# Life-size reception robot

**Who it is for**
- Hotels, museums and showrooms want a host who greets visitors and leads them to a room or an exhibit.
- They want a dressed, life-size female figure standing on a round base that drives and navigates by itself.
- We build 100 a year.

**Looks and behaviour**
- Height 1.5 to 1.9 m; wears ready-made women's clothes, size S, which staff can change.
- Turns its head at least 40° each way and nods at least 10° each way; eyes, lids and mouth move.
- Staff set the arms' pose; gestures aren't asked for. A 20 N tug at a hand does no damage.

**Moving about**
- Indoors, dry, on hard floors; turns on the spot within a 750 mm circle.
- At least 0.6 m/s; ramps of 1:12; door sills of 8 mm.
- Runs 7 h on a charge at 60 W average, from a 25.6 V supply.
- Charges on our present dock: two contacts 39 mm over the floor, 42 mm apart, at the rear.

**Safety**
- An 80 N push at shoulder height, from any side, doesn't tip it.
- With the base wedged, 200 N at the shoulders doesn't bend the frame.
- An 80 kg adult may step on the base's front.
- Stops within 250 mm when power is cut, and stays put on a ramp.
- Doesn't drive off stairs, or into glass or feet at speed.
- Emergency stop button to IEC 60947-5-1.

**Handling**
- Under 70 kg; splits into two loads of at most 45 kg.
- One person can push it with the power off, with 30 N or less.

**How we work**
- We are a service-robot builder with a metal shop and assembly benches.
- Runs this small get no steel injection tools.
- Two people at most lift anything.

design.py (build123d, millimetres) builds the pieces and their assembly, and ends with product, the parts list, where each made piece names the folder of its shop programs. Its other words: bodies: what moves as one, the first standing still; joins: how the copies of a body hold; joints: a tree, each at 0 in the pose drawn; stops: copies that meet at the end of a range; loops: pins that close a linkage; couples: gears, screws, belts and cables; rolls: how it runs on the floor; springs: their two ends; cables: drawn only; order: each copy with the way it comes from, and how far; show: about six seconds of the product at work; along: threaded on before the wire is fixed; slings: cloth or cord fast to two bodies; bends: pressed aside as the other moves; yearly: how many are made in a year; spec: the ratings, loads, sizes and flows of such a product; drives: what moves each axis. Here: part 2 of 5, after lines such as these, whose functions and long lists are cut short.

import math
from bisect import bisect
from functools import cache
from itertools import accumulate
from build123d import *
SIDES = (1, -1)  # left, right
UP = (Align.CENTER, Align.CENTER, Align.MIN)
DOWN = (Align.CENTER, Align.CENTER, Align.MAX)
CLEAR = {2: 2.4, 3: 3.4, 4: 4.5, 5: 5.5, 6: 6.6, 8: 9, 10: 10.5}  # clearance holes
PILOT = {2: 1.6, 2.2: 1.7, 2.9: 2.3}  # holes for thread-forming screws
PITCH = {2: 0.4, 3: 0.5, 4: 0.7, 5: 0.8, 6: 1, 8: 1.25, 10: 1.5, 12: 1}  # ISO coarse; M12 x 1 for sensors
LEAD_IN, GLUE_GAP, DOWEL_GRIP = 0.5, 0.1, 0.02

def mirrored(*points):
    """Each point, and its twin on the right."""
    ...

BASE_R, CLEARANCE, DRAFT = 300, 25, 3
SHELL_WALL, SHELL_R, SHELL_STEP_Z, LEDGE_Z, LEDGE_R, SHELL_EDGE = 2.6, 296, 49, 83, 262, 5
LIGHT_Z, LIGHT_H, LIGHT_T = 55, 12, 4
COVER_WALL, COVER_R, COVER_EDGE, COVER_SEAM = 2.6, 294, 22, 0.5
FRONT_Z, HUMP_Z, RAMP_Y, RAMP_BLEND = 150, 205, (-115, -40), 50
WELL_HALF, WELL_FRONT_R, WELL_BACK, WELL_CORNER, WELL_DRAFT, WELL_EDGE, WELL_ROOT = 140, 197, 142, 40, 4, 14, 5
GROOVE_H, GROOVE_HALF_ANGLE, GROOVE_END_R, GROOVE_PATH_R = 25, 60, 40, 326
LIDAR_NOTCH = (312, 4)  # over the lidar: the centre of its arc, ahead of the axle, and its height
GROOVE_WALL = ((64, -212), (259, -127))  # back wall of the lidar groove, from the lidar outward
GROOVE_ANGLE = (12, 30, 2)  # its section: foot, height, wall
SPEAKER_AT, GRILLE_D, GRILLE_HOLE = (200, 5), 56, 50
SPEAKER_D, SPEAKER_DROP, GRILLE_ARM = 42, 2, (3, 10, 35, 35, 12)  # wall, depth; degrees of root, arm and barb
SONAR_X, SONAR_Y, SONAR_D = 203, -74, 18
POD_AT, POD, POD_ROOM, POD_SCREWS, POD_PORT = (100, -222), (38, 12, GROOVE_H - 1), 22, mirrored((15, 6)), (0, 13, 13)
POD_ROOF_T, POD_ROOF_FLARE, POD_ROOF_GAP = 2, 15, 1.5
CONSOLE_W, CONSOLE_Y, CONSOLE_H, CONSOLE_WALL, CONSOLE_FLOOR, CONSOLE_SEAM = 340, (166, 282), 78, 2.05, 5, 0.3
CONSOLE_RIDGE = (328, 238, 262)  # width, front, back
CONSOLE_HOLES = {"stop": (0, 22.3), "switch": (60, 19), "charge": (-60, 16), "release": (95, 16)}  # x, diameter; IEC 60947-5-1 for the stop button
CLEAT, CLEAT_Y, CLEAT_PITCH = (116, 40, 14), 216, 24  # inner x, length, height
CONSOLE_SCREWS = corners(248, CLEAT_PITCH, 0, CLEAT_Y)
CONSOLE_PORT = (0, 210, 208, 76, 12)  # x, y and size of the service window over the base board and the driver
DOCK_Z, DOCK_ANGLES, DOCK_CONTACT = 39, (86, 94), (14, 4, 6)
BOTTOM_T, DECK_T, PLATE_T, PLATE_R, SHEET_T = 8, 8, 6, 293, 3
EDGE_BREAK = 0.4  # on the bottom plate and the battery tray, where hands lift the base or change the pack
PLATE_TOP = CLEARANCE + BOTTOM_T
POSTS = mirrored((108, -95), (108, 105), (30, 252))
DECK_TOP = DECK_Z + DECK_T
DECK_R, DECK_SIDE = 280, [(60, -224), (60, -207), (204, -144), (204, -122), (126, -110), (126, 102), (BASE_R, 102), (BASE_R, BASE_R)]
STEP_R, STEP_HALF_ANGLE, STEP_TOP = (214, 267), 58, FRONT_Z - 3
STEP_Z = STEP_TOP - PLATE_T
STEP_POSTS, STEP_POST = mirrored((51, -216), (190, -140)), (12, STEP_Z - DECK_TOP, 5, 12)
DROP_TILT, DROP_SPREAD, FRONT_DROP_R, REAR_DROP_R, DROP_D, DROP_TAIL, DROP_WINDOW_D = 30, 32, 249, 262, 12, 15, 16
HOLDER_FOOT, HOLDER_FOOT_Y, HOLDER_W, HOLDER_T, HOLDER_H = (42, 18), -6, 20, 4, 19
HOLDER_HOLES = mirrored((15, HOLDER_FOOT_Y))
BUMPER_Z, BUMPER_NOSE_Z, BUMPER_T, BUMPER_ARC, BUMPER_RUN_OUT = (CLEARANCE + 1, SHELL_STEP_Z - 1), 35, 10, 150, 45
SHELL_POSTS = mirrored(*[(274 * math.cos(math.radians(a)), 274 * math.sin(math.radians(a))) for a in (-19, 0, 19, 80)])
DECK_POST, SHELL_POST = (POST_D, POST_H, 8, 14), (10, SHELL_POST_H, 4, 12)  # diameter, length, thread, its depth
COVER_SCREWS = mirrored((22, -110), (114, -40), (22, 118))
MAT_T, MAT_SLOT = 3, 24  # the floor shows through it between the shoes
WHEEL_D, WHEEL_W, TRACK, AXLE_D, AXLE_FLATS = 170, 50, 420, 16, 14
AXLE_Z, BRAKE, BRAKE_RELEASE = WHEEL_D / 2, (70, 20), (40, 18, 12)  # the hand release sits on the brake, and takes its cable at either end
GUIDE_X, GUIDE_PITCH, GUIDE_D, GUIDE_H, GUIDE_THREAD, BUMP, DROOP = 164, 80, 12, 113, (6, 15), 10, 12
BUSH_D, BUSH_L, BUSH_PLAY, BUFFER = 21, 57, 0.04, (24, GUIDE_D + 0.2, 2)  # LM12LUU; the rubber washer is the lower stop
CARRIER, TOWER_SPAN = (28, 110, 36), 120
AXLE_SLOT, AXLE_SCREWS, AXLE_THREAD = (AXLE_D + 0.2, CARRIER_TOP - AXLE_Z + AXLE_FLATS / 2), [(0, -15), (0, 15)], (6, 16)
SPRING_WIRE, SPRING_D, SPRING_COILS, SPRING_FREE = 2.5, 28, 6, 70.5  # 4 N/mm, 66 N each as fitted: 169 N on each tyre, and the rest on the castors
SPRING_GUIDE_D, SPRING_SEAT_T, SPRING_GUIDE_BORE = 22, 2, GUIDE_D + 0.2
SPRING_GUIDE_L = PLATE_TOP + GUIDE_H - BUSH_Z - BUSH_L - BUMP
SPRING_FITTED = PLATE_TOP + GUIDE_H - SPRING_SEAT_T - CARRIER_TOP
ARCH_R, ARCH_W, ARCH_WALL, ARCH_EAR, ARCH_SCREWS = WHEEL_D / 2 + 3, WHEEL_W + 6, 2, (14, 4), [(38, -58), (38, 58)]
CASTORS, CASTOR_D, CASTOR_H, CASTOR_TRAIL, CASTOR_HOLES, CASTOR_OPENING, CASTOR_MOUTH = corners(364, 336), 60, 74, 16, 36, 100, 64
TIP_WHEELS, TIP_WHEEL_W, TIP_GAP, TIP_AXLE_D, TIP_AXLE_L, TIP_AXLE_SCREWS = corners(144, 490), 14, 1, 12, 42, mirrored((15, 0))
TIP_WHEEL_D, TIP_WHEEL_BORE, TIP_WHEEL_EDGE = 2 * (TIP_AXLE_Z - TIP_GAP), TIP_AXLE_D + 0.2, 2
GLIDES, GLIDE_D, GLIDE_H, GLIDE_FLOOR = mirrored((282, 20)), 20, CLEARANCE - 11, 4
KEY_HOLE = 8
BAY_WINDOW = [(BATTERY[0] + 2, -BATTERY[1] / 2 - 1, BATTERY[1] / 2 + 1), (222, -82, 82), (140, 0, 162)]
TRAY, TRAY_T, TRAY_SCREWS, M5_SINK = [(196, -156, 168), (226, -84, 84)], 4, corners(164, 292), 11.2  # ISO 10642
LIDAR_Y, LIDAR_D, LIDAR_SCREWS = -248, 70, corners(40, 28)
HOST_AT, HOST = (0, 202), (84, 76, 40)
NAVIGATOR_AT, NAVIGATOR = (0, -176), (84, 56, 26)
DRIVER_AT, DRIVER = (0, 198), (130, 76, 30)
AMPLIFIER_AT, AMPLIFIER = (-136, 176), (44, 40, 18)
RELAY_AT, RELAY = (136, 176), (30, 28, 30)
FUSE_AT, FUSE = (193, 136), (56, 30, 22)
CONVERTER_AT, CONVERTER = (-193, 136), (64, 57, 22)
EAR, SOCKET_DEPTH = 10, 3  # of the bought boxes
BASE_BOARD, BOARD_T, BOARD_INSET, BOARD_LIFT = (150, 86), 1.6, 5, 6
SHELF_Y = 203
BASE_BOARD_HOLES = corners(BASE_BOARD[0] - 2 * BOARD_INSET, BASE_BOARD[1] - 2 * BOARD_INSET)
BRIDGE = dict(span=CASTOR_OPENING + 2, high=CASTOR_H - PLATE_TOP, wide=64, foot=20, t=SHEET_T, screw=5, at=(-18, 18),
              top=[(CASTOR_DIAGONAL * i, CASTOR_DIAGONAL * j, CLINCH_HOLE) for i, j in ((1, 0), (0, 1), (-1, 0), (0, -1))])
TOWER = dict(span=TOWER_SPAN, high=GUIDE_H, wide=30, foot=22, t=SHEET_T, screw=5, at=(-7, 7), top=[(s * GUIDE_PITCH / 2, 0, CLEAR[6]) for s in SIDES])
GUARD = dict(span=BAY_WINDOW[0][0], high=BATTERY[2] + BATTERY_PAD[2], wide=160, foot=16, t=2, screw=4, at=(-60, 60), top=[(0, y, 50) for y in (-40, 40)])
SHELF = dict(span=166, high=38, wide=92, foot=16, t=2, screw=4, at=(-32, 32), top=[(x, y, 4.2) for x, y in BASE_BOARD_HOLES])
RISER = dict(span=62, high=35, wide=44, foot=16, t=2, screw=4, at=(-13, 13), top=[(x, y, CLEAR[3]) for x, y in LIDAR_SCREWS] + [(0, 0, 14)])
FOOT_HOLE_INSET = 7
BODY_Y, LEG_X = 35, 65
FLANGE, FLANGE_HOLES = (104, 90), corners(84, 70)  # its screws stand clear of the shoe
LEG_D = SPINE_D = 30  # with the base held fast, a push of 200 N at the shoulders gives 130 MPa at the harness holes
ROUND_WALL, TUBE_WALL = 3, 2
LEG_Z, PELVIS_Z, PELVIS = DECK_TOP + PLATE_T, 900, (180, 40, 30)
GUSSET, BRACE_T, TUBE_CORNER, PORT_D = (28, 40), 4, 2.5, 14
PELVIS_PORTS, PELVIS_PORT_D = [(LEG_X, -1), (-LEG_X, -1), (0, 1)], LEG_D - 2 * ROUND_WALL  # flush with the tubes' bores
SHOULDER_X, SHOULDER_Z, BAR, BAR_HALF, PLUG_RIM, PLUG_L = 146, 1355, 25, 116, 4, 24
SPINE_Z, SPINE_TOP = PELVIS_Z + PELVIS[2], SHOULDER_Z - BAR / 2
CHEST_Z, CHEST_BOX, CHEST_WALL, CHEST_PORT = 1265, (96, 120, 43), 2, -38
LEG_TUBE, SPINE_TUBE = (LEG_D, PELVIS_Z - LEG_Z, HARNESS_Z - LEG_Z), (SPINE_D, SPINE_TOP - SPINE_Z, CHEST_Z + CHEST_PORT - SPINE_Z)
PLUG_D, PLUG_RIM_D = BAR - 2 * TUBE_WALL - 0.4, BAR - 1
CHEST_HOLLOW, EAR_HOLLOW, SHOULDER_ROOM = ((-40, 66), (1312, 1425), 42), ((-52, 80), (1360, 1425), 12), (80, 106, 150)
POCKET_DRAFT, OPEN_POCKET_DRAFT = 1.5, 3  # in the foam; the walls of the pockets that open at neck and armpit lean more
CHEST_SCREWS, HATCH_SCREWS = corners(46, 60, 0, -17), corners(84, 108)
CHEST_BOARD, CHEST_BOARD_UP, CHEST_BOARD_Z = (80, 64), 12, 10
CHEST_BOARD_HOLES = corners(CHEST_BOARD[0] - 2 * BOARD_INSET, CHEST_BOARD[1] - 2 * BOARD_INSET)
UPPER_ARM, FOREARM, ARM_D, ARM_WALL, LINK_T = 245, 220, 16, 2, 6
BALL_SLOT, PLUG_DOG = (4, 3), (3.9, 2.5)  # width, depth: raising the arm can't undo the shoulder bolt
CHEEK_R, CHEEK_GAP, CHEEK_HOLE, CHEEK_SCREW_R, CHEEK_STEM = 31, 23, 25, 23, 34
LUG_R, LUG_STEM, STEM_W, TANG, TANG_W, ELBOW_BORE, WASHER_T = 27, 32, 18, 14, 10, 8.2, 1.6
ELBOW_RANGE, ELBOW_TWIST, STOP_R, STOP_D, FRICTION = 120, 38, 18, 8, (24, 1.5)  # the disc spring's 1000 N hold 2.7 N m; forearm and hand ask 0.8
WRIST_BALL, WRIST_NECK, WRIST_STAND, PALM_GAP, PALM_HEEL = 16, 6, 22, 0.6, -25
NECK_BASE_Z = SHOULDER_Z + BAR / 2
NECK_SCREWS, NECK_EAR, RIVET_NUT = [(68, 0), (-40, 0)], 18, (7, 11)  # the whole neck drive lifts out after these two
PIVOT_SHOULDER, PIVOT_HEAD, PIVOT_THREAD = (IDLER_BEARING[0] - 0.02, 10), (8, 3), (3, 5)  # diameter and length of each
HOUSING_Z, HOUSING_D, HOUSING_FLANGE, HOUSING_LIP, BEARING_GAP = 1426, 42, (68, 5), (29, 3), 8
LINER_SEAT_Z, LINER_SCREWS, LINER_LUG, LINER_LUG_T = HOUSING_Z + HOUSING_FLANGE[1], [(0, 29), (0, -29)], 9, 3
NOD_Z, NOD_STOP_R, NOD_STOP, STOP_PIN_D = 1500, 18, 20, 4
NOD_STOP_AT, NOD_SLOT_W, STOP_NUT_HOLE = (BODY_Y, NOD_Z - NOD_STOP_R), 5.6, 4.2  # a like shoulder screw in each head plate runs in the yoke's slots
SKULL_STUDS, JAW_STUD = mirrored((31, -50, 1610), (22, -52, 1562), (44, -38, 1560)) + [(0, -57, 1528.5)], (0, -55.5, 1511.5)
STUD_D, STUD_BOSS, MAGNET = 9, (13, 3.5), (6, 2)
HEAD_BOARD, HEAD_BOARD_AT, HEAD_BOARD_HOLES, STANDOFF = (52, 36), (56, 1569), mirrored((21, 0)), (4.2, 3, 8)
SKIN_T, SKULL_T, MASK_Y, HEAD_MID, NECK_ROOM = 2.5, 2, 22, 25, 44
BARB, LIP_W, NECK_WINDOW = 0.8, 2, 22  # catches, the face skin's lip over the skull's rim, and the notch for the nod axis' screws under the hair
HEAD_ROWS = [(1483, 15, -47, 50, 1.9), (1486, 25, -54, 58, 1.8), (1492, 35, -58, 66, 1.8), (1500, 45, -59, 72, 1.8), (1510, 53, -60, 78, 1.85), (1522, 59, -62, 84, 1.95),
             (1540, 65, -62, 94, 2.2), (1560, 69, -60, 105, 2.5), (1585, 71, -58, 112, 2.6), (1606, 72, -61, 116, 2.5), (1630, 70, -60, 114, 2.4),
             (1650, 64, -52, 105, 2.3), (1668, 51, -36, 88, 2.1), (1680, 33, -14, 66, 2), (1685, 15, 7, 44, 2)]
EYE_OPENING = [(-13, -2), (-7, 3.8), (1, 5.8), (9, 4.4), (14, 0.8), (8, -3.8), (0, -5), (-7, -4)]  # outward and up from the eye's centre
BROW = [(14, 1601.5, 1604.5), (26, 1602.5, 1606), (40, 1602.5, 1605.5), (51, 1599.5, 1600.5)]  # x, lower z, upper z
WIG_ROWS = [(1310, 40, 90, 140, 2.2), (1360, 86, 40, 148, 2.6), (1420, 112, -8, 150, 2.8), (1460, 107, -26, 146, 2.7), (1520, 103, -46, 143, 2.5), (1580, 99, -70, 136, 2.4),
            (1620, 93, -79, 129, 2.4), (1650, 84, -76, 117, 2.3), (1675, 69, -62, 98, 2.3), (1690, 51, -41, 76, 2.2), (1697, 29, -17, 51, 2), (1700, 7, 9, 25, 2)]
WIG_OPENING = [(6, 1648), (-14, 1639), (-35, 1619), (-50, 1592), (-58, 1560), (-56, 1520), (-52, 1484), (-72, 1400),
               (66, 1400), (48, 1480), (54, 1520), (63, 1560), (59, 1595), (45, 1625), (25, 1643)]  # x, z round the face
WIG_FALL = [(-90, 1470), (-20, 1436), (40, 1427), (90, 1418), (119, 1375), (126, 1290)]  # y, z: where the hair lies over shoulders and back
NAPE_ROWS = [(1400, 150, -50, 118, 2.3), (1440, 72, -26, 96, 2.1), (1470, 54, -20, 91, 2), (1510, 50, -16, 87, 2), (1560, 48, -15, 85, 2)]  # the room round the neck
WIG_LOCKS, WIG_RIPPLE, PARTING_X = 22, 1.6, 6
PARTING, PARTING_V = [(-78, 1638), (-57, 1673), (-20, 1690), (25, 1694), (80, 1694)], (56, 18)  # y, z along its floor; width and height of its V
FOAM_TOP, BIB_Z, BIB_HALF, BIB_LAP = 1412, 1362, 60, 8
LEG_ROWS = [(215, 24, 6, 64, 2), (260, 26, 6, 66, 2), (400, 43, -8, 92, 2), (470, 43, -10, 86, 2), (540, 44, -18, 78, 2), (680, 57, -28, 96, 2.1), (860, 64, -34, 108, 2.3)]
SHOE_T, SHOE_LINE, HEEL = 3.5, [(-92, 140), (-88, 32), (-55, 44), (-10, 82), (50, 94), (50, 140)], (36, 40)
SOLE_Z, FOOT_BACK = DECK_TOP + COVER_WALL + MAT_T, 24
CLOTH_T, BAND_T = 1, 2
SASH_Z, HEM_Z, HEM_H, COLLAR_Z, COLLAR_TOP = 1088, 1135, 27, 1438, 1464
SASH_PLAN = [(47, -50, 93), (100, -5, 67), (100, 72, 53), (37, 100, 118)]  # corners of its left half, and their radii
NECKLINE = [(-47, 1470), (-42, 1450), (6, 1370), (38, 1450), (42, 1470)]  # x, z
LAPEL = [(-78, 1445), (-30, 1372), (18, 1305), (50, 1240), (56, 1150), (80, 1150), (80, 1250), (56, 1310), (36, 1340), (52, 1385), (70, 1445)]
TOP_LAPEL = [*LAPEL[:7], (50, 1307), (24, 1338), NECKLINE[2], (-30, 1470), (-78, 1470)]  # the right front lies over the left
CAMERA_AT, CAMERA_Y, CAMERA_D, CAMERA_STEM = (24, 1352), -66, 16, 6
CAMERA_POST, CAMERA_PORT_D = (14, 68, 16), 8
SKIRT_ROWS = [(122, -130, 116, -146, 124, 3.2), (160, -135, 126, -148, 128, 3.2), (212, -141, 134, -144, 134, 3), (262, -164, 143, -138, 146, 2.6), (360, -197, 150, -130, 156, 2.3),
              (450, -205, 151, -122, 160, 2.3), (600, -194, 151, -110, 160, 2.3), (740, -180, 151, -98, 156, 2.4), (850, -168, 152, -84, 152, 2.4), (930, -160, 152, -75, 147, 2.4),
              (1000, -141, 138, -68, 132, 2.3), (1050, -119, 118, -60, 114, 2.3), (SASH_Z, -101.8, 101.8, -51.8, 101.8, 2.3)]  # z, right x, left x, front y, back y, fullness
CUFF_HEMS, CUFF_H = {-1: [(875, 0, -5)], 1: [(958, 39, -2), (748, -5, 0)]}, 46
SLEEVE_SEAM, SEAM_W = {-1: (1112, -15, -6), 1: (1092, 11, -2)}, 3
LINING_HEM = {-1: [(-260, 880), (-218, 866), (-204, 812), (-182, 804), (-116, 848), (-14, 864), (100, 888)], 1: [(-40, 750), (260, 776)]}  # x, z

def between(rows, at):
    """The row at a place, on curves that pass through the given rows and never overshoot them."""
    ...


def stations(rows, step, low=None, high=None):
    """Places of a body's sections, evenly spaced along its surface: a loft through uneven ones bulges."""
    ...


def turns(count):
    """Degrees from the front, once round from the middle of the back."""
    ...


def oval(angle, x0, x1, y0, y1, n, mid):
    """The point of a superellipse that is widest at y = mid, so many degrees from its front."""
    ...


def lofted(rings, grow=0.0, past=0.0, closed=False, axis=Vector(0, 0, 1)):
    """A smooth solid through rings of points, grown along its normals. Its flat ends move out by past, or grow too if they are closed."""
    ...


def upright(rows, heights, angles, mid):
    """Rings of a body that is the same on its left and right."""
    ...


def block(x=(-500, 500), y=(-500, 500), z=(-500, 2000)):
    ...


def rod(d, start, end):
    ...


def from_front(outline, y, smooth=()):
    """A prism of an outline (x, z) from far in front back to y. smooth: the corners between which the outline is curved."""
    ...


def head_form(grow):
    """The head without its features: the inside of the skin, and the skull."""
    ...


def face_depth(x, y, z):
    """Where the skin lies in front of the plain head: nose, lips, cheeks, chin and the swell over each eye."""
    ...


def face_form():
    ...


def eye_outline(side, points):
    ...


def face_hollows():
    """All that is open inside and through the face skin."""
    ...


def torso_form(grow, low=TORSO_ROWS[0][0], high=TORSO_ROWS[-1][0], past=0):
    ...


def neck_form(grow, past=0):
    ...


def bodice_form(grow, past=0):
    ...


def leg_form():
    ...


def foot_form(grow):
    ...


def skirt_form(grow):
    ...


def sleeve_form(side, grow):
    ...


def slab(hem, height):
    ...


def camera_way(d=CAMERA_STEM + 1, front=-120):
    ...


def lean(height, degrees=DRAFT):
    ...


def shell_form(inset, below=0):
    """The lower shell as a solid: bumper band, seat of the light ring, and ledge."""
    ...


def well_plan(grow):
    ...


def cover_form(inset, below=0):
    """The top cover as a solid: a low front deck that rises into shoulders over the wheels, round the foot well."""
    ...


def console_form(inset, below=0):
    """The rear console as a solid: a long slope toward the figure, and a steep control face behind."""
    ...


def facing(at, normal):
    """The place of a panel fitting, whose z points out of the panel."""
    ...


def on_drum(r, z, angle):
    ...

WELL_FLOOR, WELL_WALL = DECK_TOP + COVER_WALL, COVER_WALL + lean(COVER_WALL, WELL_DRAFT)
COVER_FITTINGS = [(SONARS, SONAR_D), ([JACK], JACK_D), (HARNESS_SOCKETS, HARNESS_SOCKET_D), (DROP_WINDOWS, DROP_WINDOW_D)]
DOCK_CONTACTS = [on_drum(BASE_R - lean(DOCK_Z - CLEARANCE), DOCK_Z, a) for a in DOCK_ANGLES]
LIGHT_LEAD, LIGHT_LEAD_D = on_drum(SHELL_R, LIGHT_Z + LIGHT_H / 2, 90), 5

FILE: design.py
BUMPER_LEAD = on_drum(BASE_R - lean(DOCK_Z - CLEARANCE), DOCK_Z, BUMPER_ARC / 2 - 99)
PODS = [Pos(x, y, LEDGE_Z) for x, y in mirrored(POD_AT)]
GROOVE_SONARS = [pod * Pos(0, 0, POD[2] / 2) * Rot(X=90) for pod in PODS]
CONTROLS = {name: facing((x, (CONSOLE_Y[1] + CONSOLE_RIDGE[2]) / 2, CONSOLE_H / 2), (0, CONSOLE_H, CONSOLE_Y[1] - CONSOLE_RIDGE[2])) for name, (x, d) in CONSOLE_HOLES.items()}
FLANGE_WINDOW = (2 * LEG_X + FLANGE[0] + 4, FLANGE[1] + 4, 10)
HEAD_ROOM = 16  # round the deck's screw heads


def ledge_opening():
    """What is routed out of the lower shell: all but a rim and the floor of the lidar groove."""
    (x0, y0), (x1, y1) = GROOVE_WALL
    back = GROOVE_ANGLE[0] + 3
    with BuildSketch() as opening:
        Circle(LEDGE_R)
        Polygon((-x1, y1 + back), (-x1, -BASE_R), (x1, -BASE_R), (x1, y1 + back), (x0, y0 + back), (-x0, y0 + back), align=None, mode=Mode.SUBTRACT)
        with Locations((0, LIDAR_Y + 30)):
            SlotCenterToCenter(60, LIDAR_D + 3, rotation=90)
        fillet(opening.vertices().filter_by(lambda v: abs(v.X) > 200 and v.Y < -50), 8)
    return opening.sketch


def ledge_holes():
    return [(SHELL_POSTS, CLEAR[4]), (plan_of(on(PODS, POD_SCREWS)), CLEAR[3]), (plan_of(on(PODS, [POD_PORT])), POD_PORT[2])]


def make_lower_shell():
    opening = ledge_opening()
    with BuildPart() as shell:
        add(shell_form(0))
        add(shell_form(SHELL_WALL, 1), mode=Mode.SUBTRACT)
        extrude(Plane.XY.offset(LEDGE_Z) * opening, amount=5, both=True, mode=Mode.SUBTRACT)
        for places, d in ledge_holes():
            with Locations(*from_above(places, LEDGE_Z)):
                Cylinder(d / 2, 10, mode=Mode.SUBTRACT)
        with Locations(*DOCK_CONTACTS):
            Cylinder(CLEAR[4] / 2, 10, mode=Mode.SUBTRACT)
        with Locations(LIGHT_LEAD, BUMPER_LEAD):
            Cylinder(LIGHT_LEAD_D / 2, 10, mode=Mode.SUBTRACT)
    return shell.part


def make_top_cover():
    with BuildPart() as cover:
        add(cover_form(0, -COVER_SEAM))
        add(cover_form(COVER_WALL, 1), mode=Mode.SUBTRACT)
        with BuildSketch(Plane.XY.offset(LEDGE_Z)):  # lidar groove
            with BuildLine(mode=Mode.PRIVATE):
                path = CenterArc((0, 0), GROOVE_PATH_R, -90 - GROOVE_HALF_ANGLE, 2 * GROOVE_HALF_ANGLE)
            SlotArc(path, 2 * GROOVE_END_R)
        extrude(amount=GROOVE_H, both=True, mode=Mode.SUBTRACT)
        with Locations((0, -LIDAR_NOTCH[0], LEDGE_Z)):
            Cylinder(GROOVE_END_R, GROOVE_H + LIDAR_NOTCH[1], align=UP, mode=Mode.SUBTRACT)
        with BuildSketch(Plane.XY.offset(HUMP_Z)):
            with Locations(*mirrored(SPEAKER_AT)):
                Circle(GRILLE_HOLE / 2)
            with Locations(CONSOLE_PORT[:2]):
                RectangleRounded(*CONSOLE_PORT[2:])
            with Locations(*CONSOLE_SCREWS):
                Circle(CLEAR[3] / 2)
        with BuildSketch(Plane.XY.offset(WELL_FLOOR)):
            with Locations((0, BODY_Y)):
                RectangleRounded(*FLANGE_WINDOW)
            with Locations(*POSTS[:4]):
                Circle(HEAD_ROOM / 2)
            with Locations(*COVER_SCREWS):
                Circle(CLEAR[4] / 2)
        extrude(amount=4, both=True, mode=Mode.SUBTRACT)
        for places, d in COVER_FITTINGS:
            with Locations(*places):
                Cylinder(d / 2, 10, mode=Mode.SUBTRACT)
    return cover.part


GROOVE_WALL_L = math.dist(*GROOVE_WALL)


def make_groove_wall():
    foot, high, wall = GROOVE_ANGLE
    with BuildPart() as angle:
        with BuildSketch(Plane.YZ):
            Polygon((0, 0), (foot, 0), (foot, wall), (wall, wall), (wall, high), (0, high), align=None)
        extrude(amount=GROOVE_WALL_L / 2, both=True)
    return angle.part


def make_sonar_pod():
    """The left pod: a wall as thick as the cover, into which a sonar snaps, between two cheeks for the screws and under a roof that fans out over the beam."""
    wide, deep, high = POD
    (x, y), rim = POD_AT, COVER_R - lean(high + POD_ROOF_T) - COVER_WALL - POD_ROOF_GAP
    side = [(wide / 2, deep), (wide / 2, 0), (wide / 2 + lean(rim + y, POD_ROOF_FLARE), -rim - y)]
    with BuildPart() as pod:
        with BuildSketch():
            RectangleRounded(wide, deep, 3, align=(Align.CENTER, Align.MIN))
            with Locations((0, COVER_WALL)):
                Rectangle(POD_ROOM, deep, align=(Align.CENTER, Align.MIN), mode=Mode.SUBTRACT)
        extrude(amount=high)
        with BuildSketch(Plane.XY.offset(high)) as roof:
            Polygon(*side[::-1], *[(-u, v) for u, v in side], align=None)
            with Locations((-x, -y)):
                Circle(rim, mode=Mode.INTERSECT)
            fillet(roof.vertices(), 3)
        extrude(amount=POD_ROOF_T)
        with Locations(Pos(0, 0, high / 2) * Rot(X=90)):
            CounterSinkHole(SONAR_D / 2, SONAR_D / 2 + LEAD_IN, counter_sink_angle=90)
        with Locations(*POD_SCREWS):
            Cylinder(PILOT[2.9] / 2, 9, align=UP, mode=Mode.SUBTRACT)
    return pod.part


def make_right_sonar_pod():
    left = make_sonar_pod()
    with BuildPart() as pod:
        mirror(left, Plane.YZ)
    return pod.part


def make_light_ring():
    r0, r1 = SHELL_R - lean(1), SHELL_R - lean(1 + LIGHT_H)
    with BuildPart() as ring:
        with BuildSketch(Plane.XZ) as section:
            Polygon((r0, 0), (r0 + LIGHT_T, 0), (r1 + LIGHT_T, LIGHT_H), (r1, LIGHT_H), align=None)
            fillet(section.vertices().sort_by(Axis.X)[-2:], 2)
        revolve(axis=Axis.Z)
    return ring.part


def make_console():
    with BuildPart() as console:
        add(console_form(0))
        add(console_form(CONSOLE_WALL, 1), mode=Mode.SUBTRACT)
        add(block(y=(0, CONSOLE_Y[0] + 1.2)), mode=Mode.SUBTRACT)  # trimmed edge
        for name, place in CONTROLS.items():
            with Locations(place):
                Cylinder(CONSOLE_HOLES[name][1] / 2, 10, mode=Mode.SUBTRACT)
        with Locations(*CONSOLE_SIDE_SCREWS):
            Cylinder(CLEAR[3] / 2, 10, mode=Mode.SUBTRACT)
    return console.part


def make_console_floor():
    with BuildPart() as floor:
        with BuildSketch():
            with Locations((0, sum(CONSOLE_Y) / 2)):
                RectangleRounded(CONSOLE_W, CONSOLE_Y[1] - CONSOLE_Y[0], 12)
            with Locations(CONSOLE_PORT[:2]):
                RectangleRounded(*CONSOLE_PORT[2:], mode=Mode.SUBTRACT)
            with Locations(*CONSOLE_SCREWS):
                Circle(CLEAR[3] / 2, mode=Mode.SUBTRACT)
        extrude(amount=CONSOLE_FLOOR)
    return floor.part


def console_side(z):
    """Half the console's outside width, so far over its floor."""
    return (CONSOLE_W + (CONSOLE_RIDGE[0] - CONSOLE_W) * (z - CONSOLE_SEAM) / CONSOLE_H) / 2


CONSOLE_SIDE_SCREWS = [facing((s * console_side(CLEAT[2] / 2), CLEAT_Y + k * CLEAT_PITCH / 2, CLEAT[2] / 2 - CONSOLE_SEAM), (s, 0, console_side(0) - console_side(1))) for s in SIDES for k in SIDES]


def make_console_cleat():
    """Screwed to the cover from below; the console is screwed to its slanted end from outside."""
    inner, long, high = CLEAT
    with BuildPart() as cleat:
        with BuildSketch(Plane.XZ):
            Polygon((inner, 0), (console_side(0) - CONSOLE_WALL, 0), (console_side(high) - CONSOLE_WALL, high), (inner, high), align=None)
        extrude(amount=long / 2, both=True)
        with BuildSketch():
            with Locations((inner + 26, 0)):
                RectangleRounded(22, long - 10, 4)
        extrude(amount=high, mode=Mode.SUBTRACT)
        with Locations(*[Pos(0, -CLEAT_Y, CONSOLE_SEAM) * place for place in CONSOLE_SIDE_SCREWS[:2]], *[(x, y - CLEAT_Y) for x, y in CONSOLE_SCREWS if x > 0]):
            Cylinder(PILOT[2.9] / 2, 22, mode=Mode.SUBTRACT)
    return cleat.part


def make_well_mat():
    plan = well_plan(-WELL_ROOT)
    with BuildPart() as mat:
        with BuildSketch():
            add(plan)
            with Locations((0, BODY_Y)):
                RectangleRounded(*FLANGE_WINDOW, mode=Mode.SUBTRACT)
                Rectangle(MAT_SLOT, BASE_R, align=(Align.CENTER, Align.MAX), mode=Mode.SUBTRACT)
            with Locations(*POSTS[:4]):
                Circle(HEAD_ROOM / 2, mode=Mode.SUBTRACT)
            with Locations(*COVER_SCREWS):
                Circle(5, mode=Mode.SUBTRACT)
        extrude(amount=MAT_T)
    return mat.part


def make_speaker_grille():
    """A pierced disc with a seat for the speaker. Four arms run along its skirt, and their barbs snap under the cover."""
    r, seat = GRILLE_HOLE / 2 - 0.2, -COVER_WALL - 0.3
    wall, deep, root, arm, barb = GRILLE_ARM
    with BuildPart(mode=Mode.PRIVATE) as catch:
        for outline, start, arc in (([(r - wall, 0), (r - wall, -deep), (r, -deep), (r, 0)], 0, root), ([(r - wall, -1), (r - wall, -deep), (r, -deep), (r, -1)], root, arm),
                                    ([(r, seat), (r, -deep), (r + BARB, seat - 0.8), (r + BARB, seat)], root + arm - barb, barb)):
            with BuildSketch(Plane.XZ.rotated((0, 0, start))):
                Polygon(*outline, align=None)
            revolve(axis=Axis.Z, revolution_arc=arc)
    with BuildPart() as grille:
        with PolarLocations(0, 4):
            add(catch.part)
        Cylinder(GRILLE_D / 2, 2, align=UP)
        chamfer(grille.edges().group_by(Axis.Z)[-1], 1)
        with BuildSketch():
            Circle(SPEAKER_D / 2)
            Circle(SPEAKER_D / 2 - 2.5, mode=Mode.SUBTRACT)
        extrude(amount=-SPEAKER_DROP)
        with BuildSketch():
            for ring in (1, 2, 3):
                with PolarLocations(5.2 * ring, 6 * ring):
                    Circle(1.1)
        extrude(amount=2, mode=Mode.SUBTRACT)
    return grille.part


# ======== Skin, hair and costume ========

def largest(builder):
    return builder.solids().sort_by(SortBy.VOLUME)[-1]


def magnet_places(way):
    """At the studs' tips: in the skin (way -1), or in skull and jaw."""
    return [facing(at, (0, way, 0)) for at in SKULL_STUDS + [JAW_STUD]]


def make_magnet():
    with BuildPart() as disc:
        Cylinder(MAGNET[0] / 2, MAGNET[1], align=UP)
    return disc.part


def make_face_skin():
    hollows, magnets = face_hollows(), copies(make_magnet(), magnet_places(-1))
    with BuildPart() as skin:
        add(face_form())
        add(block(y=(MASK_Y, 500)), mode=Mode.SUBTRACT)
        for hollow in hollows:
            add(hollow, mode=Mode.SUBTRACT)
        add(magnets, mode=Mode.SUBTRACT)
    return skin.part


def on_face(x, z):
    """The y of the skin at a place of the face."""
    half, front, back, n = between(HEAD_ROWS, z)
    return face_depth(x, HEAD_MID - (HEAD_MID - front) * (1 - abs(x / half) ** n) ** (1 / n), z)


def hair_strip(rows, proud):
    """A strip of hair that lies on the face, through rows of x, lower z, upper z."""
    sections = []
    for x in stations(sorted(rows), 4):
        low, high = between(sorted(rows), x)
        a, b = Vector(x, on_face(x, low), low), Vector(x, on_face(x, high), high)
        sections.append(Face(Wire.make_polygon([a, b, b - Vector(0, proud), a - Vector(0, proud)])))
    with BuildPart() as strip:
        loft(sections)
    return strip.part


def make_brow(side):
    return hair_strip([(side * x, low, high) for x, low, high in BROW], 0.8)


def make_lashes(side):
    return hair_strip([(x, z + 0.2, z + 1.9) for x, z in eye_outline(side, EYE_OPENING[:5])], 2)


def bib():
    return block(x=(-BIB_HALF, BIB_HALF), z=(BIB_Z, 2000)) + block(z=(FOAM_TOP - BIB_LAP, 2000))


@cache
def neck_windows():
    with BuildPart() as windows:
        with BuildSketch(Plane.YZ):
            SlotCenterPoint((BODY_Y, NOD_Z + NECK_WINDOW), (BODY_Y, NOD_Z), NECK_WINDOW)
        extrude(amount=80, both=True)
        add(rod(PIVOT_HEAD[0] + 1.5, (-80, *NOD_STOP_AT), (80, *NOD_STOP_AT)))
    return windows.part


def make_neck_skin():
    windows = neck_windows()
    with BuildPart() as skin:
        add(neck_form(SKIN_T))
        add(bib(), mode=Mode.INTERSECT)
        add(neck_form(0, 1), mode=Mode.SUBTRACT)
        add(windows, mode=Mode.SUBTRACT)
    return skin.part


def make_wig():
    """Long hair in locks from a parting; it frames the face and falls behind the shoulders."""
    rings = []
    for z in stations(WIG_ROWS, 18):
        half, front, back, n = between(WIG_ROWS, z)
        mid, ring = (front + back) / 2, []
        for a in turns(4 * WIG_LOCKS):
            x, y = oval(a, -half, half, front, back, n, mid)
            wave = math.radians(WIG_LOCKS * a) + 1.5 * math.sin(z / 45 + a / 40)
            swell = 1 + WIG_RIPPLE / 90 * math.sin(wave)
            ring.append(Vector(x * swell, mid + (y - mid) * swell, z))
        rings.append(ring)
    opening = from_front(WIG_OPENING, BODY_Y, (0, 7, 8))
    with BuildPart() as wig:
        add(lofted(rings))
        with BuildSketch(Plane.YZ):  # shoulders and back
            with BuildLine():
                fall = Spline(*WIG_FALL)
                Polyline(fall @ 1, (WIG_FALL[0][0], WIG_FALL[-1][1]), fall @ 0)
            make_face()
        extrude(amount=200, both=True, mode=Mode.SUBTRACT)
        with BuildLine(Plane.YZ.offset(PARTING_X)) as parting:
            Spline(*PARTING)
        with BuildSketch(Plane(parting.line @ 0, x_dir=(-1, 0, 0), z_dir=parting.line % 0)):
            Polygon((0, 0), *mirrored((PARTING_V[0] / 2, PARTING_V[1])), align=None)
        sweep(path=parting.line, mode=Mode.SUBTRACT)
        add(opening, mode=Mode.SUBTRACT)
        add(lofted(upright(NAPE_ROWS, stations(NAPE_ROWS, 18), turns(16), BODY_Y)), mode=Mode.SUBTRACT)
        add(head_form(0.1), mode=Mode.SUBTRACT)
    return largest(wig)


def make_bodice():
    neckline = from_front(NECKLINE, BODY_Y - 10)
    with BuildPart() as bodice:
        add(bodice_form(0))
        add(block(z=(COLLAR_TOP, 2000)), mode=Mode.SUBTRACT)
        add(bodice_form(-CLOTH_T, 1), mode=Mode.SUBTRACT)
        for cut in (neckline, camera_way(), *[sleeve_form(s, -CLOTH_T) for s in SIDES]):
            add(cut, mode=Mode.SUBTRACT)
    return largest(bodice)


def make_collar_band():
    """The doubled band that runs round the neck, down the crossed fronts and along the hem."""
    lapel, top_lapel, neckline = from_front(LAPEL, BODY_Y), from_front(TOP_LAPEL, BODY_Y), from_front(NECKLINE, BODY_Y - 10)
    with BuildPart() as band:
        add(bodice_form(2 * BAND_T))
        add(top_lapel, mode=Mode.INTERSECT)
        add(bodice_form(BAND_T))
        add(block(z=(COLLAR_TOP, 2000)), mode=Mode.SUBTRACT)
        add(bodice_form(0, 1), mode=Mode.SUBTRACT)
        for cut in (block(z=(HEM_Z + HEM_H, COLLAR_Z)) - lapel, neckline, camera_way()):
            add(cut, mode=Mode.SUBTRACT)
    return largest(band)


def make_sleeve(side):
    """A wide sleeve that hangs from the bent arm. The left one is tucked into the right, over the hands."""
    hem = LINING_HEM[side]
    below = from_front([*hem, (hem[-1][0], 0), (hem[0][0], 0)], 150)
    with BuildPart() as sleeve:
        add(sleeve_form(side, BAND_T - CLOTH_T))  # the felled seam
        add(slab(SLEEVE_SEAM[side], SEAM_W), mode=Mode.INTERSECT)
        add(sleeve_form(side, 0))
        for cut in (below, bodice_form(0), sleeve_form(-side, 0 if side > 0 else -CLOTH_T), sleeve_form(side, -CLOTH_T)):
            add(cut, mode=Mode.SUBTRACT)
    return largest(sleeve)


def make_cuff(side):
    bands = Part() + [slab(hem, CUFF_H) for hem in CUFF_HEMS[side]]
    with BuildPart() as cuff:
        add(sleeve_form(side, BAND_T - CLOTH_T))
        add(bands, mode=Mode.INTERSECT)
        add(sleeve_form(side, 0), mode=Mode.SUBTRACT)
        add(sleeve_form(-side, BAND_T - CLOTH_T if side > 0 else 0), mode=Mode.SUBTRACT)
    return largest(cuff)


def half_space(front):
    return block(y=(-500, BODY_Y) if front else (BODY_Y, 500))


def skirt_panel(front):
    with BuildPart() as panel:
        add(skirt_form(0))
        add(half_space(front) & block(z=(SKIRT_ROWS[0][0], SASH_Z)), mode=Mode.INTERSECT)
        add(skirt_form(-CLOTH_T), mode=Mode.SUBTRACT)
    return panel.part


def make_skirt_front():
    return skirt_panel(True)


def make_skirt_back():
    return skirt_panel(False)


def sash_plan(grow):
    """The band's way round the waist."""
    with BuildSketch() as plan:
        Polygon(*[(x, y) for x, y, r in SASH_PLAN], *[(-x, y) for x, y, r in SASH_PLAN[::-1]], align=None)
        for x, y, r in mirrored(*SASH_PLAN):
            fillet(plan.vertices().sort_by_distance((x, y))[0], r)
        if grow:
            offset(amount=grow)
    return plan.sketch


def make_sash():
    outside, inside = sash_plan(BAND_T), sash_plan(0)
    with BuildPart() as sash:
        with BuildSketch():
            add(outside)
            add(inside, mode=Mode.SUBTRACT)
        extrude(amount=HEM_Z - SASH_Z)
    return sash.part


# ======== Chassis ========

def holes(places, d):
    """Round holes, for the sketch that is being drawn."""
    return [Pos(x, y) * Face(Wire.make_circle(d / 2)) for x, y in places]


def foot_holes(hat):
    return [(s * (hat["span"] / 2 + hat["t"] + hat["foot"] - FOOT_HOLE_INSET), y) for s in SIDES for y in hat["at"]]


def ear_holes(size):
    return [(s * (size[0] + EAR) / 2, 0) for s in SIDES]


def on(places, points, z=0):
    """The given points of a piece, in each of its places."""
    return [place * Pos(x, y, z) for place in places for x, y, *_ in points]


def plan_of(places):
    return [(place.position.X, place.position.Y) for place in places]


BRIDGES = [Pos(x, y, PLATE_TOP) * Rot(Z=-math.degrees(math.atan(x / y))) for x, y in CASTORS]
ARCHES = [Pos(s * TRACK / 2, 0, PLATE_TOP) * Rot(Z=90 - 90 * s) for s in SIDES]
TIP_SCREWS = plan_of(on([Pos(at) for at in TIP_WHEELS], TIP_AXLE_SCREWS))
TOWERS = [Pos(s * GUIDE_X, 0, PLATE_TOP) * Rot(Z=90) for s in SIDES]
GUARD_AT, RISER_AT, SHELF_AT = Pos(0, 0, CLEARANCE), Pos(0, LIDAR_Y, PLATE_TOP), Pos(0, SHELF_Y, DECK_TOP)
GUIDES = [(s * GUIDE_X, k * GUIDE_PITCH / 2) for s in SIDES for k in (-1, 1)]
FLANGES = [Pos(s * LEG_X, BODY_Y, DECK_TOP) for s in SIDES]
BRIDGE_SCREWS, TOWER_SCREWS = on(BRIDGES, foot_holes(BRIDGE), SHEET_T), on(TOWERS, foot_holes(TOWER), SHEET_T)
GUARD_SCREWS, BAY_SCREWS = on([GUARD_AT], foot_holes(GUARD), 2), on([RISER_AT], foot_holes(RISER), 2)
COMPUTER_SCREWS = on([Pos(*HOST_AT, PLATE_TOP)], ear_holes(HOST), 2) + on([Pos(*NAVIGATOR_AT, PLATE_TOP)], ear_holes(NAVIGATOR), 2)
UNIT_SCREWS = [place for at, size in ((DRIVER_AT, DRIVER), (AMPLIFIER_AT, AMPLIFIER), (RELAY_AT, RELAY), (FUSE_AT, FUSE), (CONVERTER_AT, CONVERTER))
               for place in on([Pos(*at, DECK_TOP)], ear_holes(size), 2)]
SHELF_SCREWS = on([SHELF_AT], foot_holes(SHELF), 2)
# Like holders hang under the step plate and stand on the deck's tail; a sensor looks along its -z.
FRONT_HOLDERS = [Rot(Z=s * DROP_SPREAD) * Pos(0, -FRONT_DROP_R, STEP_Z) * Rot(Y=180) for s in SIDES]
REAR_HOLDERS = [Rot(Z=-s * DROP_SPREAD) * Pos(0, REAR_DROP_R, DECK_TOP) for s in SIDES]
HOLDER_EYE = Pos(0, 0, HOLDER_H) * Rot(X=90 - DROP_TILT)
DROP_SENSORS = [holder * HOLDER_EYE * Rot(X=turn) * Pos(0, 0, HOLDER_T / 2) for holders, turn in ((FRONT_HOLDERS, 180), (REAR_HOLDERS, 0)) for holder in holders]

BOTTOM_THREADS = {4: plan_of(BAY_SCREWS + COMPUTER_SCREWS + on(ARCHES, ARCH_SCREWS)) + GLIDES, 5: plan_of(BRIDGE_SCREWS + TOWER_SCREWS) + TRAY_SCREWS}
KEY_HOLES = plan_of(on([RISER_AT], LIDAR_SCREWS))
DECK_THREADS = {4: plan_of(UNIT_SCREWS + SHELF_SCREWS + on(REAR_HOLDERS, HOLDER_HOLES)) + COVER_SCREWS, 8: plan_of(on(FLANGES, FLANGE_HOLES))}
STEP_THREADS = plan_of(on(FRONT_HOLDERS, HOLDER_HOLES))


def cross(bars, corner):
    with BuildSketch() as plan:
        for wide, front, back in bars:
            with Locations((0, (front + back) / 2)):
                Rectangle(wide, back - front)
        fillet(plan.vertices(), corner)
    return plan.sketch


def rims(face):
    """A plate's outline and windows, without its round holes."""
    return [wire for wire in (face.outer_wire(), *face.inner_wires()) if len(wire.edges()) > 1]


def edges_broken(blank):
    with BuildPart() as plate:
        add(blank)
        chamfer([edge for face in plate.faces().filter_by(Plane.XY) for wire in rims(face) for edge in wire.edges()], EDGE_BREAK)
    return plate.part


def battery_tray_blank():
    outline = cross(TRAY, 6)
    with BuildPart() as tray:
        with BuildSketch():
            add(outline)
            add(holes(plan_of(GUARD_SCREWS), GUARD["screw"]), mode=Mode.SUBTRACT)
        extrude(amount=TRAY_T)
        with Locations(*[(x, y, TRAY_T) for x, y in TRAY_SCREWS]):
            CounterSinkHole(CLEAR[5] / 2, M5_SINK / 2, counter_sink_angle=90)
    return tray.part


def make_battery_tray():
    return edges_broken(battery_tray_blank())


def bottom_plate_blank():
    window = cross(BAY_WINDOW, 2)
    with BuildPart() as plate:
        with BuildSketch():
            Circle(PLATE_R)
            add(window, mode=Mode.SUBTRACT)
            add(holes(KEY_HOLES, KEY_HOLE), mode=Mode.SUBTRACT)
            with Locations(*mirrored((TRACK / 2, 0))):
                RectangleRounded(WHEEL_W + 8, 156, 6, mode=Mode.SUBTRACT)
            with Locations(*[Pos(at) * heading((0, 0), at) for at in CASTORS]):
                Rectangle(CASTOR_OPENING, CASTOR_MOUTH, align=(Align.MIN, Align.CENTER), mode=Mode.SUBTRACT)
            with Locations(*[(x, y + math.copysign(10, y)) for x, y in TIP_WHEELS]):  # open to the rim; their sides keep the wheels in place
                RectangleRounded(TIP_WHEEL_W + 1, TIP_WHEEL_D + 26, 2, mode=Mode.SUBTRACT)
            for places, d in ((CASTORS, CASTOR_OPENING), (POSTS, CLEAR[8]), (GUIDES, CLEAR[6]), (TIP_SCREWS, CLEAR[5]), (SHELL_POSTS, CLEAR[4])):
                add(holes(places, d), mode=Mode.SUBTRACT)
            for d, places in BOTTOM_THREADS.items():
                add(holes(places, d), mode=Mode.SUBTRACT)
        extrude(amount=BOTTOM_T)
        for d, places in (*BOTTOM_THREADS.items(), (KEY_HOLE, KEY_HOLES)):
            with Locations(*from_below(places, 0)):
                CounterSinkHole(d / 2, d / 2 + EDGE_BREAK, BOTTOM_T, counter_sink_angle=90)
    return plate.part


def make_bottom_plate():
    return edges_broken(bottom_plate_blank())


def make_deck():
    with BuildPart() as deck:
        with BuildSketch() as plan:
            Polygon(*DECK_SIDE, *[(-x, y) for x, y in DECK_SIDE[::-1]], align=None)
            Circle(DECK_R, mode=Mode.INTERSECT)
            add(holes([(0, LIDAR_Y)], LIDAR_D + 10), mode=Mode.SUBTRACT)
            fillet(plan.vertices(), 8)
            add(holes(POSTS, CLEAR[8]) + holes(STEP_POSTS, CLEAR[5]), mode=Mode.SUBTRACT)
            for d, places in DECK_THREADS.items():
                add(holes(places, d), mode=Mode.SUBTRACT)
        extrude(amount=DECK_T)
    return deck.part


def make_step_plate():
    with BuildPart() as plate:
        with BuildSketch() as plan:
            Polygon((0, 0), *[polar(2 * BASE_R, s * STEP_HALF_ANGLE - 90) for s in (-1, 1)], align=None)
            Circle(STEP_R[1], mode=Mode.INTERSECT)
            Circle(STEP_R[0], mode=Mode.SUBTRACT)
            fillet(plan.vertices(), 6)
            add(holes(STEP_THREADS, 4), mode=Mode.SUBTRACT)
        extrude(amount=PLATE_T)
        with Locations(*[(x, y, PLATE_T) for x, y in STEP_POSTS]):
            CounterSinkHole(CLEAR[5] / 2, M5_SINK / 2, counter_sink_angle=90)
    return plate.part


def make_sensor_holder():
    """A foot with a leaning eye, which takes a drop sensor from either side."""
    with BuildPart() as holder:
        with BuildSketch(Plane(HOLDER_EYE)):
            Circle(HOLDER_W / 2)
            Rectangle(HOLDER_W, 2 * HOLDER_H, align=(Align.CENTER, Align.MAX))
            Circle(DROP_D / 2 + 0.15, mode=Mode.SUBTRACT)
        extrude(amount=HOLDER_T / 2, both=True)
        chamfer(holder.edges().filter_by(GeomType.CIRCLE).group_by(SortBy.RADIUS)[0], LEAD_IN)
        split(bisect_by=Plane.XY)
        with BuildSketch():
            with Locations((0, HOLDER_FOOT_Y)):
                RectangleRounded(*HOLDER_FOOT, 4)
            add(holes(HOLDER_HOLES, CLEAR[4]), mode=Mode.SUBTRACT)
        extrude(amount=HOLDER_T)
    return holder.part


def hat_section(hat):
    a, t, h = hat["span"] / 2, hat["t"], hat["high"]
    with BuildPart() as bent:
        with BuildSketch(Plane.XZ) as section:
            Polygon((0, h), (a, h), (a, 0), (a + t + hat["foot"], 0), (a + t + hat["foot"], t), (a + t, t), (a + t, h + t), (0, h + t), align=None)
            for corner, r in (((a, h), t), ((a + t, t), t), ((a, 0), 2 * t), ((a + t, h + t), 2 * t)):
                fillet(section.vertices().sort_by_distance(corner)[0], r)
            mirror(about=Plane.YZ)
        extrude(amount=hat["wide"] / 2, both=True)
        with BuildSketch():
            add(holes(foot_holes(hat), CLEAR[hat["screw"]]))
            for x, y, d in hat["top"]:
                add(holes([(x, y)], d))
        extrude(amount=h + t, mode=Mode.SUBTRACT)
    return bent.part


def make_castor_bridge():
    return hat_section(BRIDGE)


def make_spring_tower():
    return hat_section(TOWER)


def make_battery_guard():
    return hat_section(GUARD)


def make_board_shelf():
    return hat_section(SHELF)


def make_lidar_riser():
    return hat_section(RISER)


def tapped_hole(d, depth):
    """A blind thread from z = 0 down, with the drill's run-out under it."""
    core, floor = (d - PITCH[d]) / 2, depth + 2 * PITCH[d]
    with BuildPart(mode=Mode.PRIVATE) as hole:
        with BuildSketch(Plane.XZ):
            Polygon((0, 0), (0, -floor - 0.6 * core), (core, -floor), (core, -depth), (d / 2, -depth), (d / 2, 0), align=None)
        revolve(axis=Axis.Z)
    return hole.part


def pillar(d, length, thread, depth):
    """A round pillar, tapped at both ends."""
    hole = tapped_hole(thread, depth)
    with BuildPart() as turned:
        Cylinder(d / 2, length, align=UP)
        chamfer(turned.edges().filter_by(GeomType.CIRCLE), LEAD_IN)
        with Locations(Pos(0, 0, length), Rot(X=180)):
            add(hole, mode=Mode.SUBTRACT)
    return turned.part


def make_deck_post():
    return pillar(*DECK_POST)


def make_step_post():
    return pillar(*STEP_POST)


def make_shell_post():
    return pillar(*SHELL_POST)


def ring(outside, bore, length, edge=0.0):
    with BuildPart() as sleeve:
        Cylinder(outside / 2, length, align=UP)
        if edge:
            chamfer(sleeve.edges().filter_by(GeomType.CIRCLE), edge)
        Cylinder(bore / 2, length, align=UP, mode=Mode.SUBTRACT)
    return sleeve.part


def make_guide_rod():
    return pillar(GUIDE_D, GUIDE_H, *GUIDE_THREAD)


def make_spring_guide():
    """Its flange seats the spring under the tower, and its end is the upper stop."""
    with BuildPart() as guide:
        Cylinder(SPRING_D / 2, SPRING_SEAT_T, align=UP)
        Cylinder(SPRING_GUIDE_D / 2, SPRING_GUIDE_L, align=UP)
        chamfer(guide.edges().sort_by(Axis.Z)[-1], LEAD_IN)
        with Locations((0, 0, SPRING_GUIDE_L)):
            CounterSinkHole(SPRING_GUIDE_BORE / 2, SPRING_GUIDE_BORE / 2 + LEAD_IN, counter_sink_angle=90)
    return guide.part


def make_wheel_arch():
    """A hood that drops over the wheel, with a slot for the axle inside, and one for the brake and two ears outside."""
    crown = AXLE_Z + BUMP - PLATE_TOP
    with BuildPart() as arch:
        with BuildSketch():
            for x, y in ARCH_SCREWS:
                SlotArc(Edge.make_line((0, y), (x, y)), ARCH_EAR[0])
            add(holes(ARCH_SCREWS, CLEAR[4]), mode=Mode.SUBTRACT)
        extrude(amount=ARCH_EAR[1], dir=(0, 0, 1))
        for wall, mode in ((ARCH_WALL, Mode.ADD), (0, Mode.SUBTRACT)):
            with BuildSketch(Plane.YZ):
                SlotCenterPoint((0, 0), (0, crown), 2 * (ARCH_R + wall))
            extrude(amount=ARCH_W / 2 + wall, both=True, mode=mode)
        for way, d in ((-1, AXLE_D), (1, BRAKE[0])):
            with BuildSketch(Plane.YZ):
                SlotCenterPoint((0, 0), (0, crown), d + 4)
            extrude(amount=ARCH_W, dir=(way, 0, 0), mode=Mode.SUBTRACT)
        split(bisect_by=Plane.XY)
    return arch.part


def make_tip_wheel():
    with BuildPart() as wheel:
        Cylinder(TIP_WHEEL_D / 2, TIP_WHEEL_W, align=UP)
        chamfer(wheel.edges().filter_by(GeomType.CIRCLE), TIP_WHEEL_EDGE)
        with Locations((0, 0, TIP_WHEEL_W)):
            CounterSinkHole(TIP_WHEEL_BORE / 2, TIP_WHEEL_BORE / 2 + LEAD_IN, counter_sink_angle=90)
    return wheel.part


def make_tip_axle():
    """It lies on the bottom plate, drawn down by a screw in each end."""
    with BuildPart() as axle:
        Cylinder(TIP_AXLE_D / 2, TIP_AXLE_L)
        chamfer(axle.edges().filter_by(GeomType.CIRCLE), LEAD_IN)
        add([rod(5, (0, -TIP_AXLE_D, z), (0, TIP_AXLE_D, z)) for z, _ in TIP_AXLE_SCREWS], mode=Mode.SUBTRACT)
    return axle.part


def make_dock_contact():
    return ring(*DOCK_CONTACT, LEAD_IN)


def make_wheel_spring():
    """The room that the coil takes as fitted."""
    return ring(SPRING_D, SPRING_D - 2 * SPRING_WIRE, SPRING_FITTED)


def make_axle_carrier():
    hole = tapped_hole(*AXLE_THREAD)
    with BuildPart() as carrier:
        Box(*CARRIER, align=DOWN)
        with Locations((0, GUIDE_PITCH / 2), (0, -GUIDE_PITCH / 2)):
            CounterSinkHole(BUSH_D / 2, BUSH_D / 2 + LEAD_IN, counter_sink_angle=90)
        Box(CARRIER[0], *AXLE_SLOT, align=DOWN, mode=Mode.SUBTRACT)
        with Locations(*AXLE_SCREWS):
            add(hole, mode=Mode.SUBTRACT)
    return carrier.part


def make_axle_clamp():
    with BuildPart() as clamp:
        with BuildSketch():
            RectangleRounded(CARRIER[0], 48, 3)
            add(holes(AXLE_SCREWS, CLEAR[6]), mode=Mode.SUBTRACT)
        extrude(amount=PLATE_T)
    return clamp.part


def bare_board(size, places):
    with BuildPart() as board:
        with BuildSketch():
            Rectangle(*size)
            add(holes(places, 3.2), mode=Mode.SUBTRACT)
        extrude(amount=BOARD_T)
    return board.part


def make_base_board():
    return bare_board(BASE_BOARD, BASE_BOARD_HOLES)


def make_chest_board():
    return bare_board(CHEST_BOARD, CHEST_BOARD_HOLES)


def make_head_board():
    return bare_board(HEAD_BOARD, HEAD_BOARD_HOLES)


# ======== Skeleton and body ========

def make_foot_flange():
    with BuildPart() as flange:
        with BuildSketch():
            RectangleRounded(*FLANGE, 8)
            add(holes(FLANGE_HOLES + [(0, 0)], CLEAR[8]), mode=Mode.SUBTRACT)
        extrude(amount=PLATE_T)
    return flange.part


def make_ankle_gusset():
    wide, high = GUSSET
    with BuildPart() as gusset:
        with BuildSketch():
            Polygon((4, 0), (wide, 0), (wide, 5), (5, high), (0, high), (0, 4), align=None)
        extrude(amount=BRACE_T / 2, both=True)
    return gusset.part


def ported_tube(d, length, port_z, wall=ROUND_WALL, port_d=PORT_D):
    """A tube with a hole for the harness in its back."""
    with BuildPart() as tube:
        with BuildSketch():
            Circle(d / 2)
            Circle(d / 2 - wall, mode=Mode.SUBTRACT)
        extrude(amount=length)
        add(rod(port_d, (0, 0, port_z), (0, d, port_z)), mode=Mode.SUBTRACT)
    return tube.part


def make_leg_tube():
    return ported_tube(*LEG_TUBE)


def make_spine():
    return ported_tube(*SPINE_TUBE)


def box_tube(length, wide, high, ports, port_d):
    """Rectangular tube along x. ports: x, and 1 or -1 for a hole in the top or the bottom."""
    with BuildPart() as tube:
        with BuildSketch(Plane.YZ):
            RectangleRounded(wide, high, TUBE_CORNER)
            RectangleRounded(wide - 2 * TUBE_WALL, high - 2 * TUBE_WALL, TUBE_CORNER - TUBE_WALL, mode=Mode.SUBTRACT)
        extrude(amount=length / 2, both=True)
        for x, way in ports:
            add(rod(port_d, (x, 0, 0), (x, 0, way * high)), mode=Mode.SUBTRACT)
    return tube.part


def make_pelvis():
    return box_tube(*PELVIS, PELVIS_PORTS, PELVIS_PORT_D)


def make_shoulder_bar():
    return box_tube(2 * BAR_HALF, BAR, BAR, [(x, 1) for x, y in NECK_SCREWS], RIVET_NUT[0])


def make_camera_post():
    d, length, port_z = CAMERA_POST
    return ported_tube(d, length, port_z, TUBE_WALL, CAMERA_PORT_D)


def make_shoulder_plug():
    with BuildPart() as plug:
        Cylinder(PLUG_RIM_D / 2, PLUG_RIM, align=UP)
        Cylinder(PLUG_D / 2, PLUG_L, align=UP)
        chamfer(plug.edges().sort_by(Axis.Z)[-1], LEAD_IN)
        with BuildSketch():
            Circle(PLUG_RIM_D / 2)
            Rectangle(BAR, PLUG_DOG[0], mode=Mode.INTERSECT)
        extrude(amount=-PLUG_DOG[1])
        Hole(5)
    return plug.part


def make_chest_plate():
    with BuildPart() as plate:
        with BuildSketch():
            with Locations((0, -18)):
                RectangleRounded(66, 82, 6)
            add(holes(CHEST_SCREWS, 4) + holes([(0, CHEST_PORT)], PORT_D + 8), mode=Mode.SUBTRACT)
        extrude(amount=BRACE_T)
    return plate.part


def make_chest_box():
    wide, high, deep = CHEST_BOX
    board_holes = [(x, y + CHEST_BOARD_UP) for x, y in CHEST_BOARD_HOLES]
    with BuildPart() as box:
        with BuildSketch():
            RectangleRounded(wide, high, 6)
        extrude(amount=deep)
        offset(amount=-CHEST_WALL, openings=box.faces().sort_by(Axis.Z)[-1])
        for places, d, top, bore, depth in ((HATCH_SCREWS, 10, deep, 5, 8), (board_holes, 7, CHEST_BOARD_Z, PILOT[2.9], CHEST_BOARD_Z - 1)):
            with Locations(*[(x, y, top) for x, y in places]):
                Cylinder(d / 2, top, align=DOWN)
                Cylinder(bore / 2, depth, align=DOWN, mode=Mode.SUBTRACT)
        with BuildSketch():
            add(holes(CHEST_SCREWS, CLEAR[4]) + holes([(0, CHEST_PORT)], PORT_D))
        extrude(amount=CHEST_WALL, mode=Mode.SUBTRACT)
        with BuildSketch(Plane.XZ.offset(-high / 2)):  # leads to the neck and the collar
            with Locations((0, 15)):
                SlotOverall(56, 14)
        extrude(amount=CHEST_WALL, mode=Mode.SUBTRACT)
    return box.part


def make_chest_hatch():
    with BuildPart() as hatch:
        with BuildSketch():
            RectangleRounded(*CHEST_BOX[:2], 6)
            add(holes(HATCH_SCREWS, CLEAR[4]), mode=Mode.SUBTRACT)
            with GridLocations(0, 10, 1, 7):
                SlotOverall(50, 3, mode=Mode.SUBTRACT)
        extrude(amount=CHEST_WALL)
    return hatch.part


def pocket(way, x, z, deep, taper=POCKET_DRAFT):
    """A drafted pocket from a foam half's parting face, toward y = way."""
    with BuildPart() as hollow:
        with BuildSketch(Plane.XZ.offset(-BODY_Y)):
            with Locations((sum(x) / 2, sum(z) / 2)):
                RectangleRounded(x[1] - x[0], z[1] - z[0], 4)
        extrude(amount=-way * deep, taper=taper)
    return hollow.part


@cache
def body_hollows(way):
    """Beds for the skeleton, the hollow chest and the shoulder joints; the hatch's window behind, the camera's post in front."""
    wide, high = CHEST_BOX[0] / 2 + 3, CHEST_BOX[1] / 2 + 3
    beds = [rod(LEG_D + GLUE_GAP, (s * LEG_X, BODY_Y, 850), (s * LEG_X, BODY_Y, PELVIS_Z)) for s in SIDES]
    beds += [rod(SPINE_D + GLUE_GAP, (0, BODY_Y, SPINE_Z), (0, BODY_Y, SPINE_TOP))]
    beds += [pocket(way, (-PELVIS[0] / 2 - 4, PELVIS[0] / 2 + 4), (PELVIS_Z - 5, SPINE_Z + 5), PELVIS[1] / 2 + 1)]
    beds += [pocket(way, (-BAR_HALF, BAR_HALF), (SPINE_TOP - 2, NECK_BASE_Z + 2), BAR / 2 + 1)]
    beds += [pocket(way, *hollow, OPEN_POCKET_DRAFT) for hollow in (CHEST_HOLLOW, EAR_HOLLOW)]
    beds += [rod(SHOULDER_ROOM[0], (s * SHOULDER_ROOM[1], BODY_Y, SHOULDER_Z), (s * SHOULDER_ROOM[2], BODY_Y, SHOULDER_Z)) for s in SIDES]
    return beds + [pocket(way, (-wide, wide), (CHEST_Z - high, CHEST_Z + high), 88) if way > 0 else camera_way(CAMERA_POST[0] + 0.5, CAMERA_Y)]


def foam_half(form, side, hollows):
    with BuildPart() as half:
        add(form)
        add(side, mode=Mode.INTERSECT)
        for hollow in hollows:
            add(hollow, mode=Mode.SUBTRACT)
    return half.part


@cache
def body_form():
    return torso_form(0, high=1430) - block(z=(FOAM_TOP, 2000))


def make_body_front():
    return foam_half(body_form(), half_space(True), body_hollows(-1))


def make_body_back():
    return foam_half(body_form(), half_space(False), body_hollows(1))


def leg_hollows():
    return [rod(LEG_D + GLUE_GAP, (0, 0, LEG_ROWS[0][0] - 10), (0, 0, LEG_ROWS[-1][0] + 10))]


def make_leg_front():
    return foam_half(leg_form(), block(y=(-500, 0)), leg_hollows())


def make_leg_back():
    return foam_half(leg_form(), block(y=(0, 500)), leg_hollows())


@cache
def heel_slot():
    """The leg tube enters foot and shoe from behind."""
    with BuildPart() as slot:
        with BuildSketch(Plane.XY.offset(-5)):
            SlotCenterPoint((0, 60), (0, 0), LEG_D + GLUE_GAP)
        extrude(amount=135)
    return slot.part


@cache
def foot_body():
    return foot_form(0) & block(y=(-500, FOOT_BACK), z=(-10, LEG_ROWS[0][0] - SOLE_Z))


def make_foot():
    body, slot = foot_body(), heel_slot()
    with BuildPart() as foot:
        add(body)
        add(slot, mode=Mode.SUBTRACT)
    return foot.part


def make_shoe():
    slot = heel_slot()
    with BuildPart() as shoe:
        add(foot_form(SHOE_T))
        with BuildSketch(Plane.XY.offset(LEG_Z - SOLE_Z)):
            with Locations((0, -6)):
                RectangleRounded(*HEEL, 8)
        extrude(amount=58)
        with BuildSketch(Plane.YZ):
            Polygon(*SHOE_LINE, align=None)
        extrude(amount=50, both=True, mode=Mode.SUBTRACT)
        add(foot_form(0.1), mode=Mode.SUBTRACT)
        add(slot, mode=Mode.SUBTRACT)
        Cone(LEG_D / 2 + 6, LEG_D / 2 - 1, 8, align=UP, mode=Mode.SUBTRACT)
    return largest(shoe)


def make_neck_liner():
    """A web inside it fits round the bearing housing's flange."""
    windows = neck_windows()
    with BuildPart() as liner:
        add(block(z=(FOAM_TOP, 2000)))
        add(neck_form(-SKULL_T, 1), mode=Mode.SUBTRACT)
        with BuildSketch(Plane((0, BODY_Y, LINER_SEAT_Z))):
            Circle(BAR_HALF)
            Circle(HOUSING_FLANGE[0] / 2 + 0.2, mode=Mode.SUBTRACT)
        extrude(amount=LINER_LUG_T, both=True)
        with BuildSketch(Plane((0, BODY_Y, LINER_SEAT_Z))):
            for x, y in LINER_SCREWS:
                SlotCenterPoint((x, 1.5 * y), (x, y), LINER_LUG)
            add(holes(LINER_SCREWS, CLEAR[3]), mode=Mode.SUBTRACT)
        extrude(amount=LINER_LUG_T, dir=(0, 0, 1))
        add(neck_form(0), mode=Mode.INTERSECT)
        add(windows, mode=Mode.SUBTRACT)
    return liner.part


# ======== Arms ========

def polar(r, degrees, centre=(0, 0)):
    return centre[0] + r * math.cos(math.radians(degrees)), centre[1] + r * math.sin(math.radians(degrees))


CHEEK_SCREWS = [polar(CHEEK_SCREW_R, a) for a in (30, 150, 270)]
STOP_ANGLE = ELBOW_RANGE / 2 - 90
UPPER_TUBE_L, FOREARM_TUBE_L = UPPER_ARM - CHEEK_STEM - LUG_STEM, FOREARM - LUG_STEM - WRIST_STAND
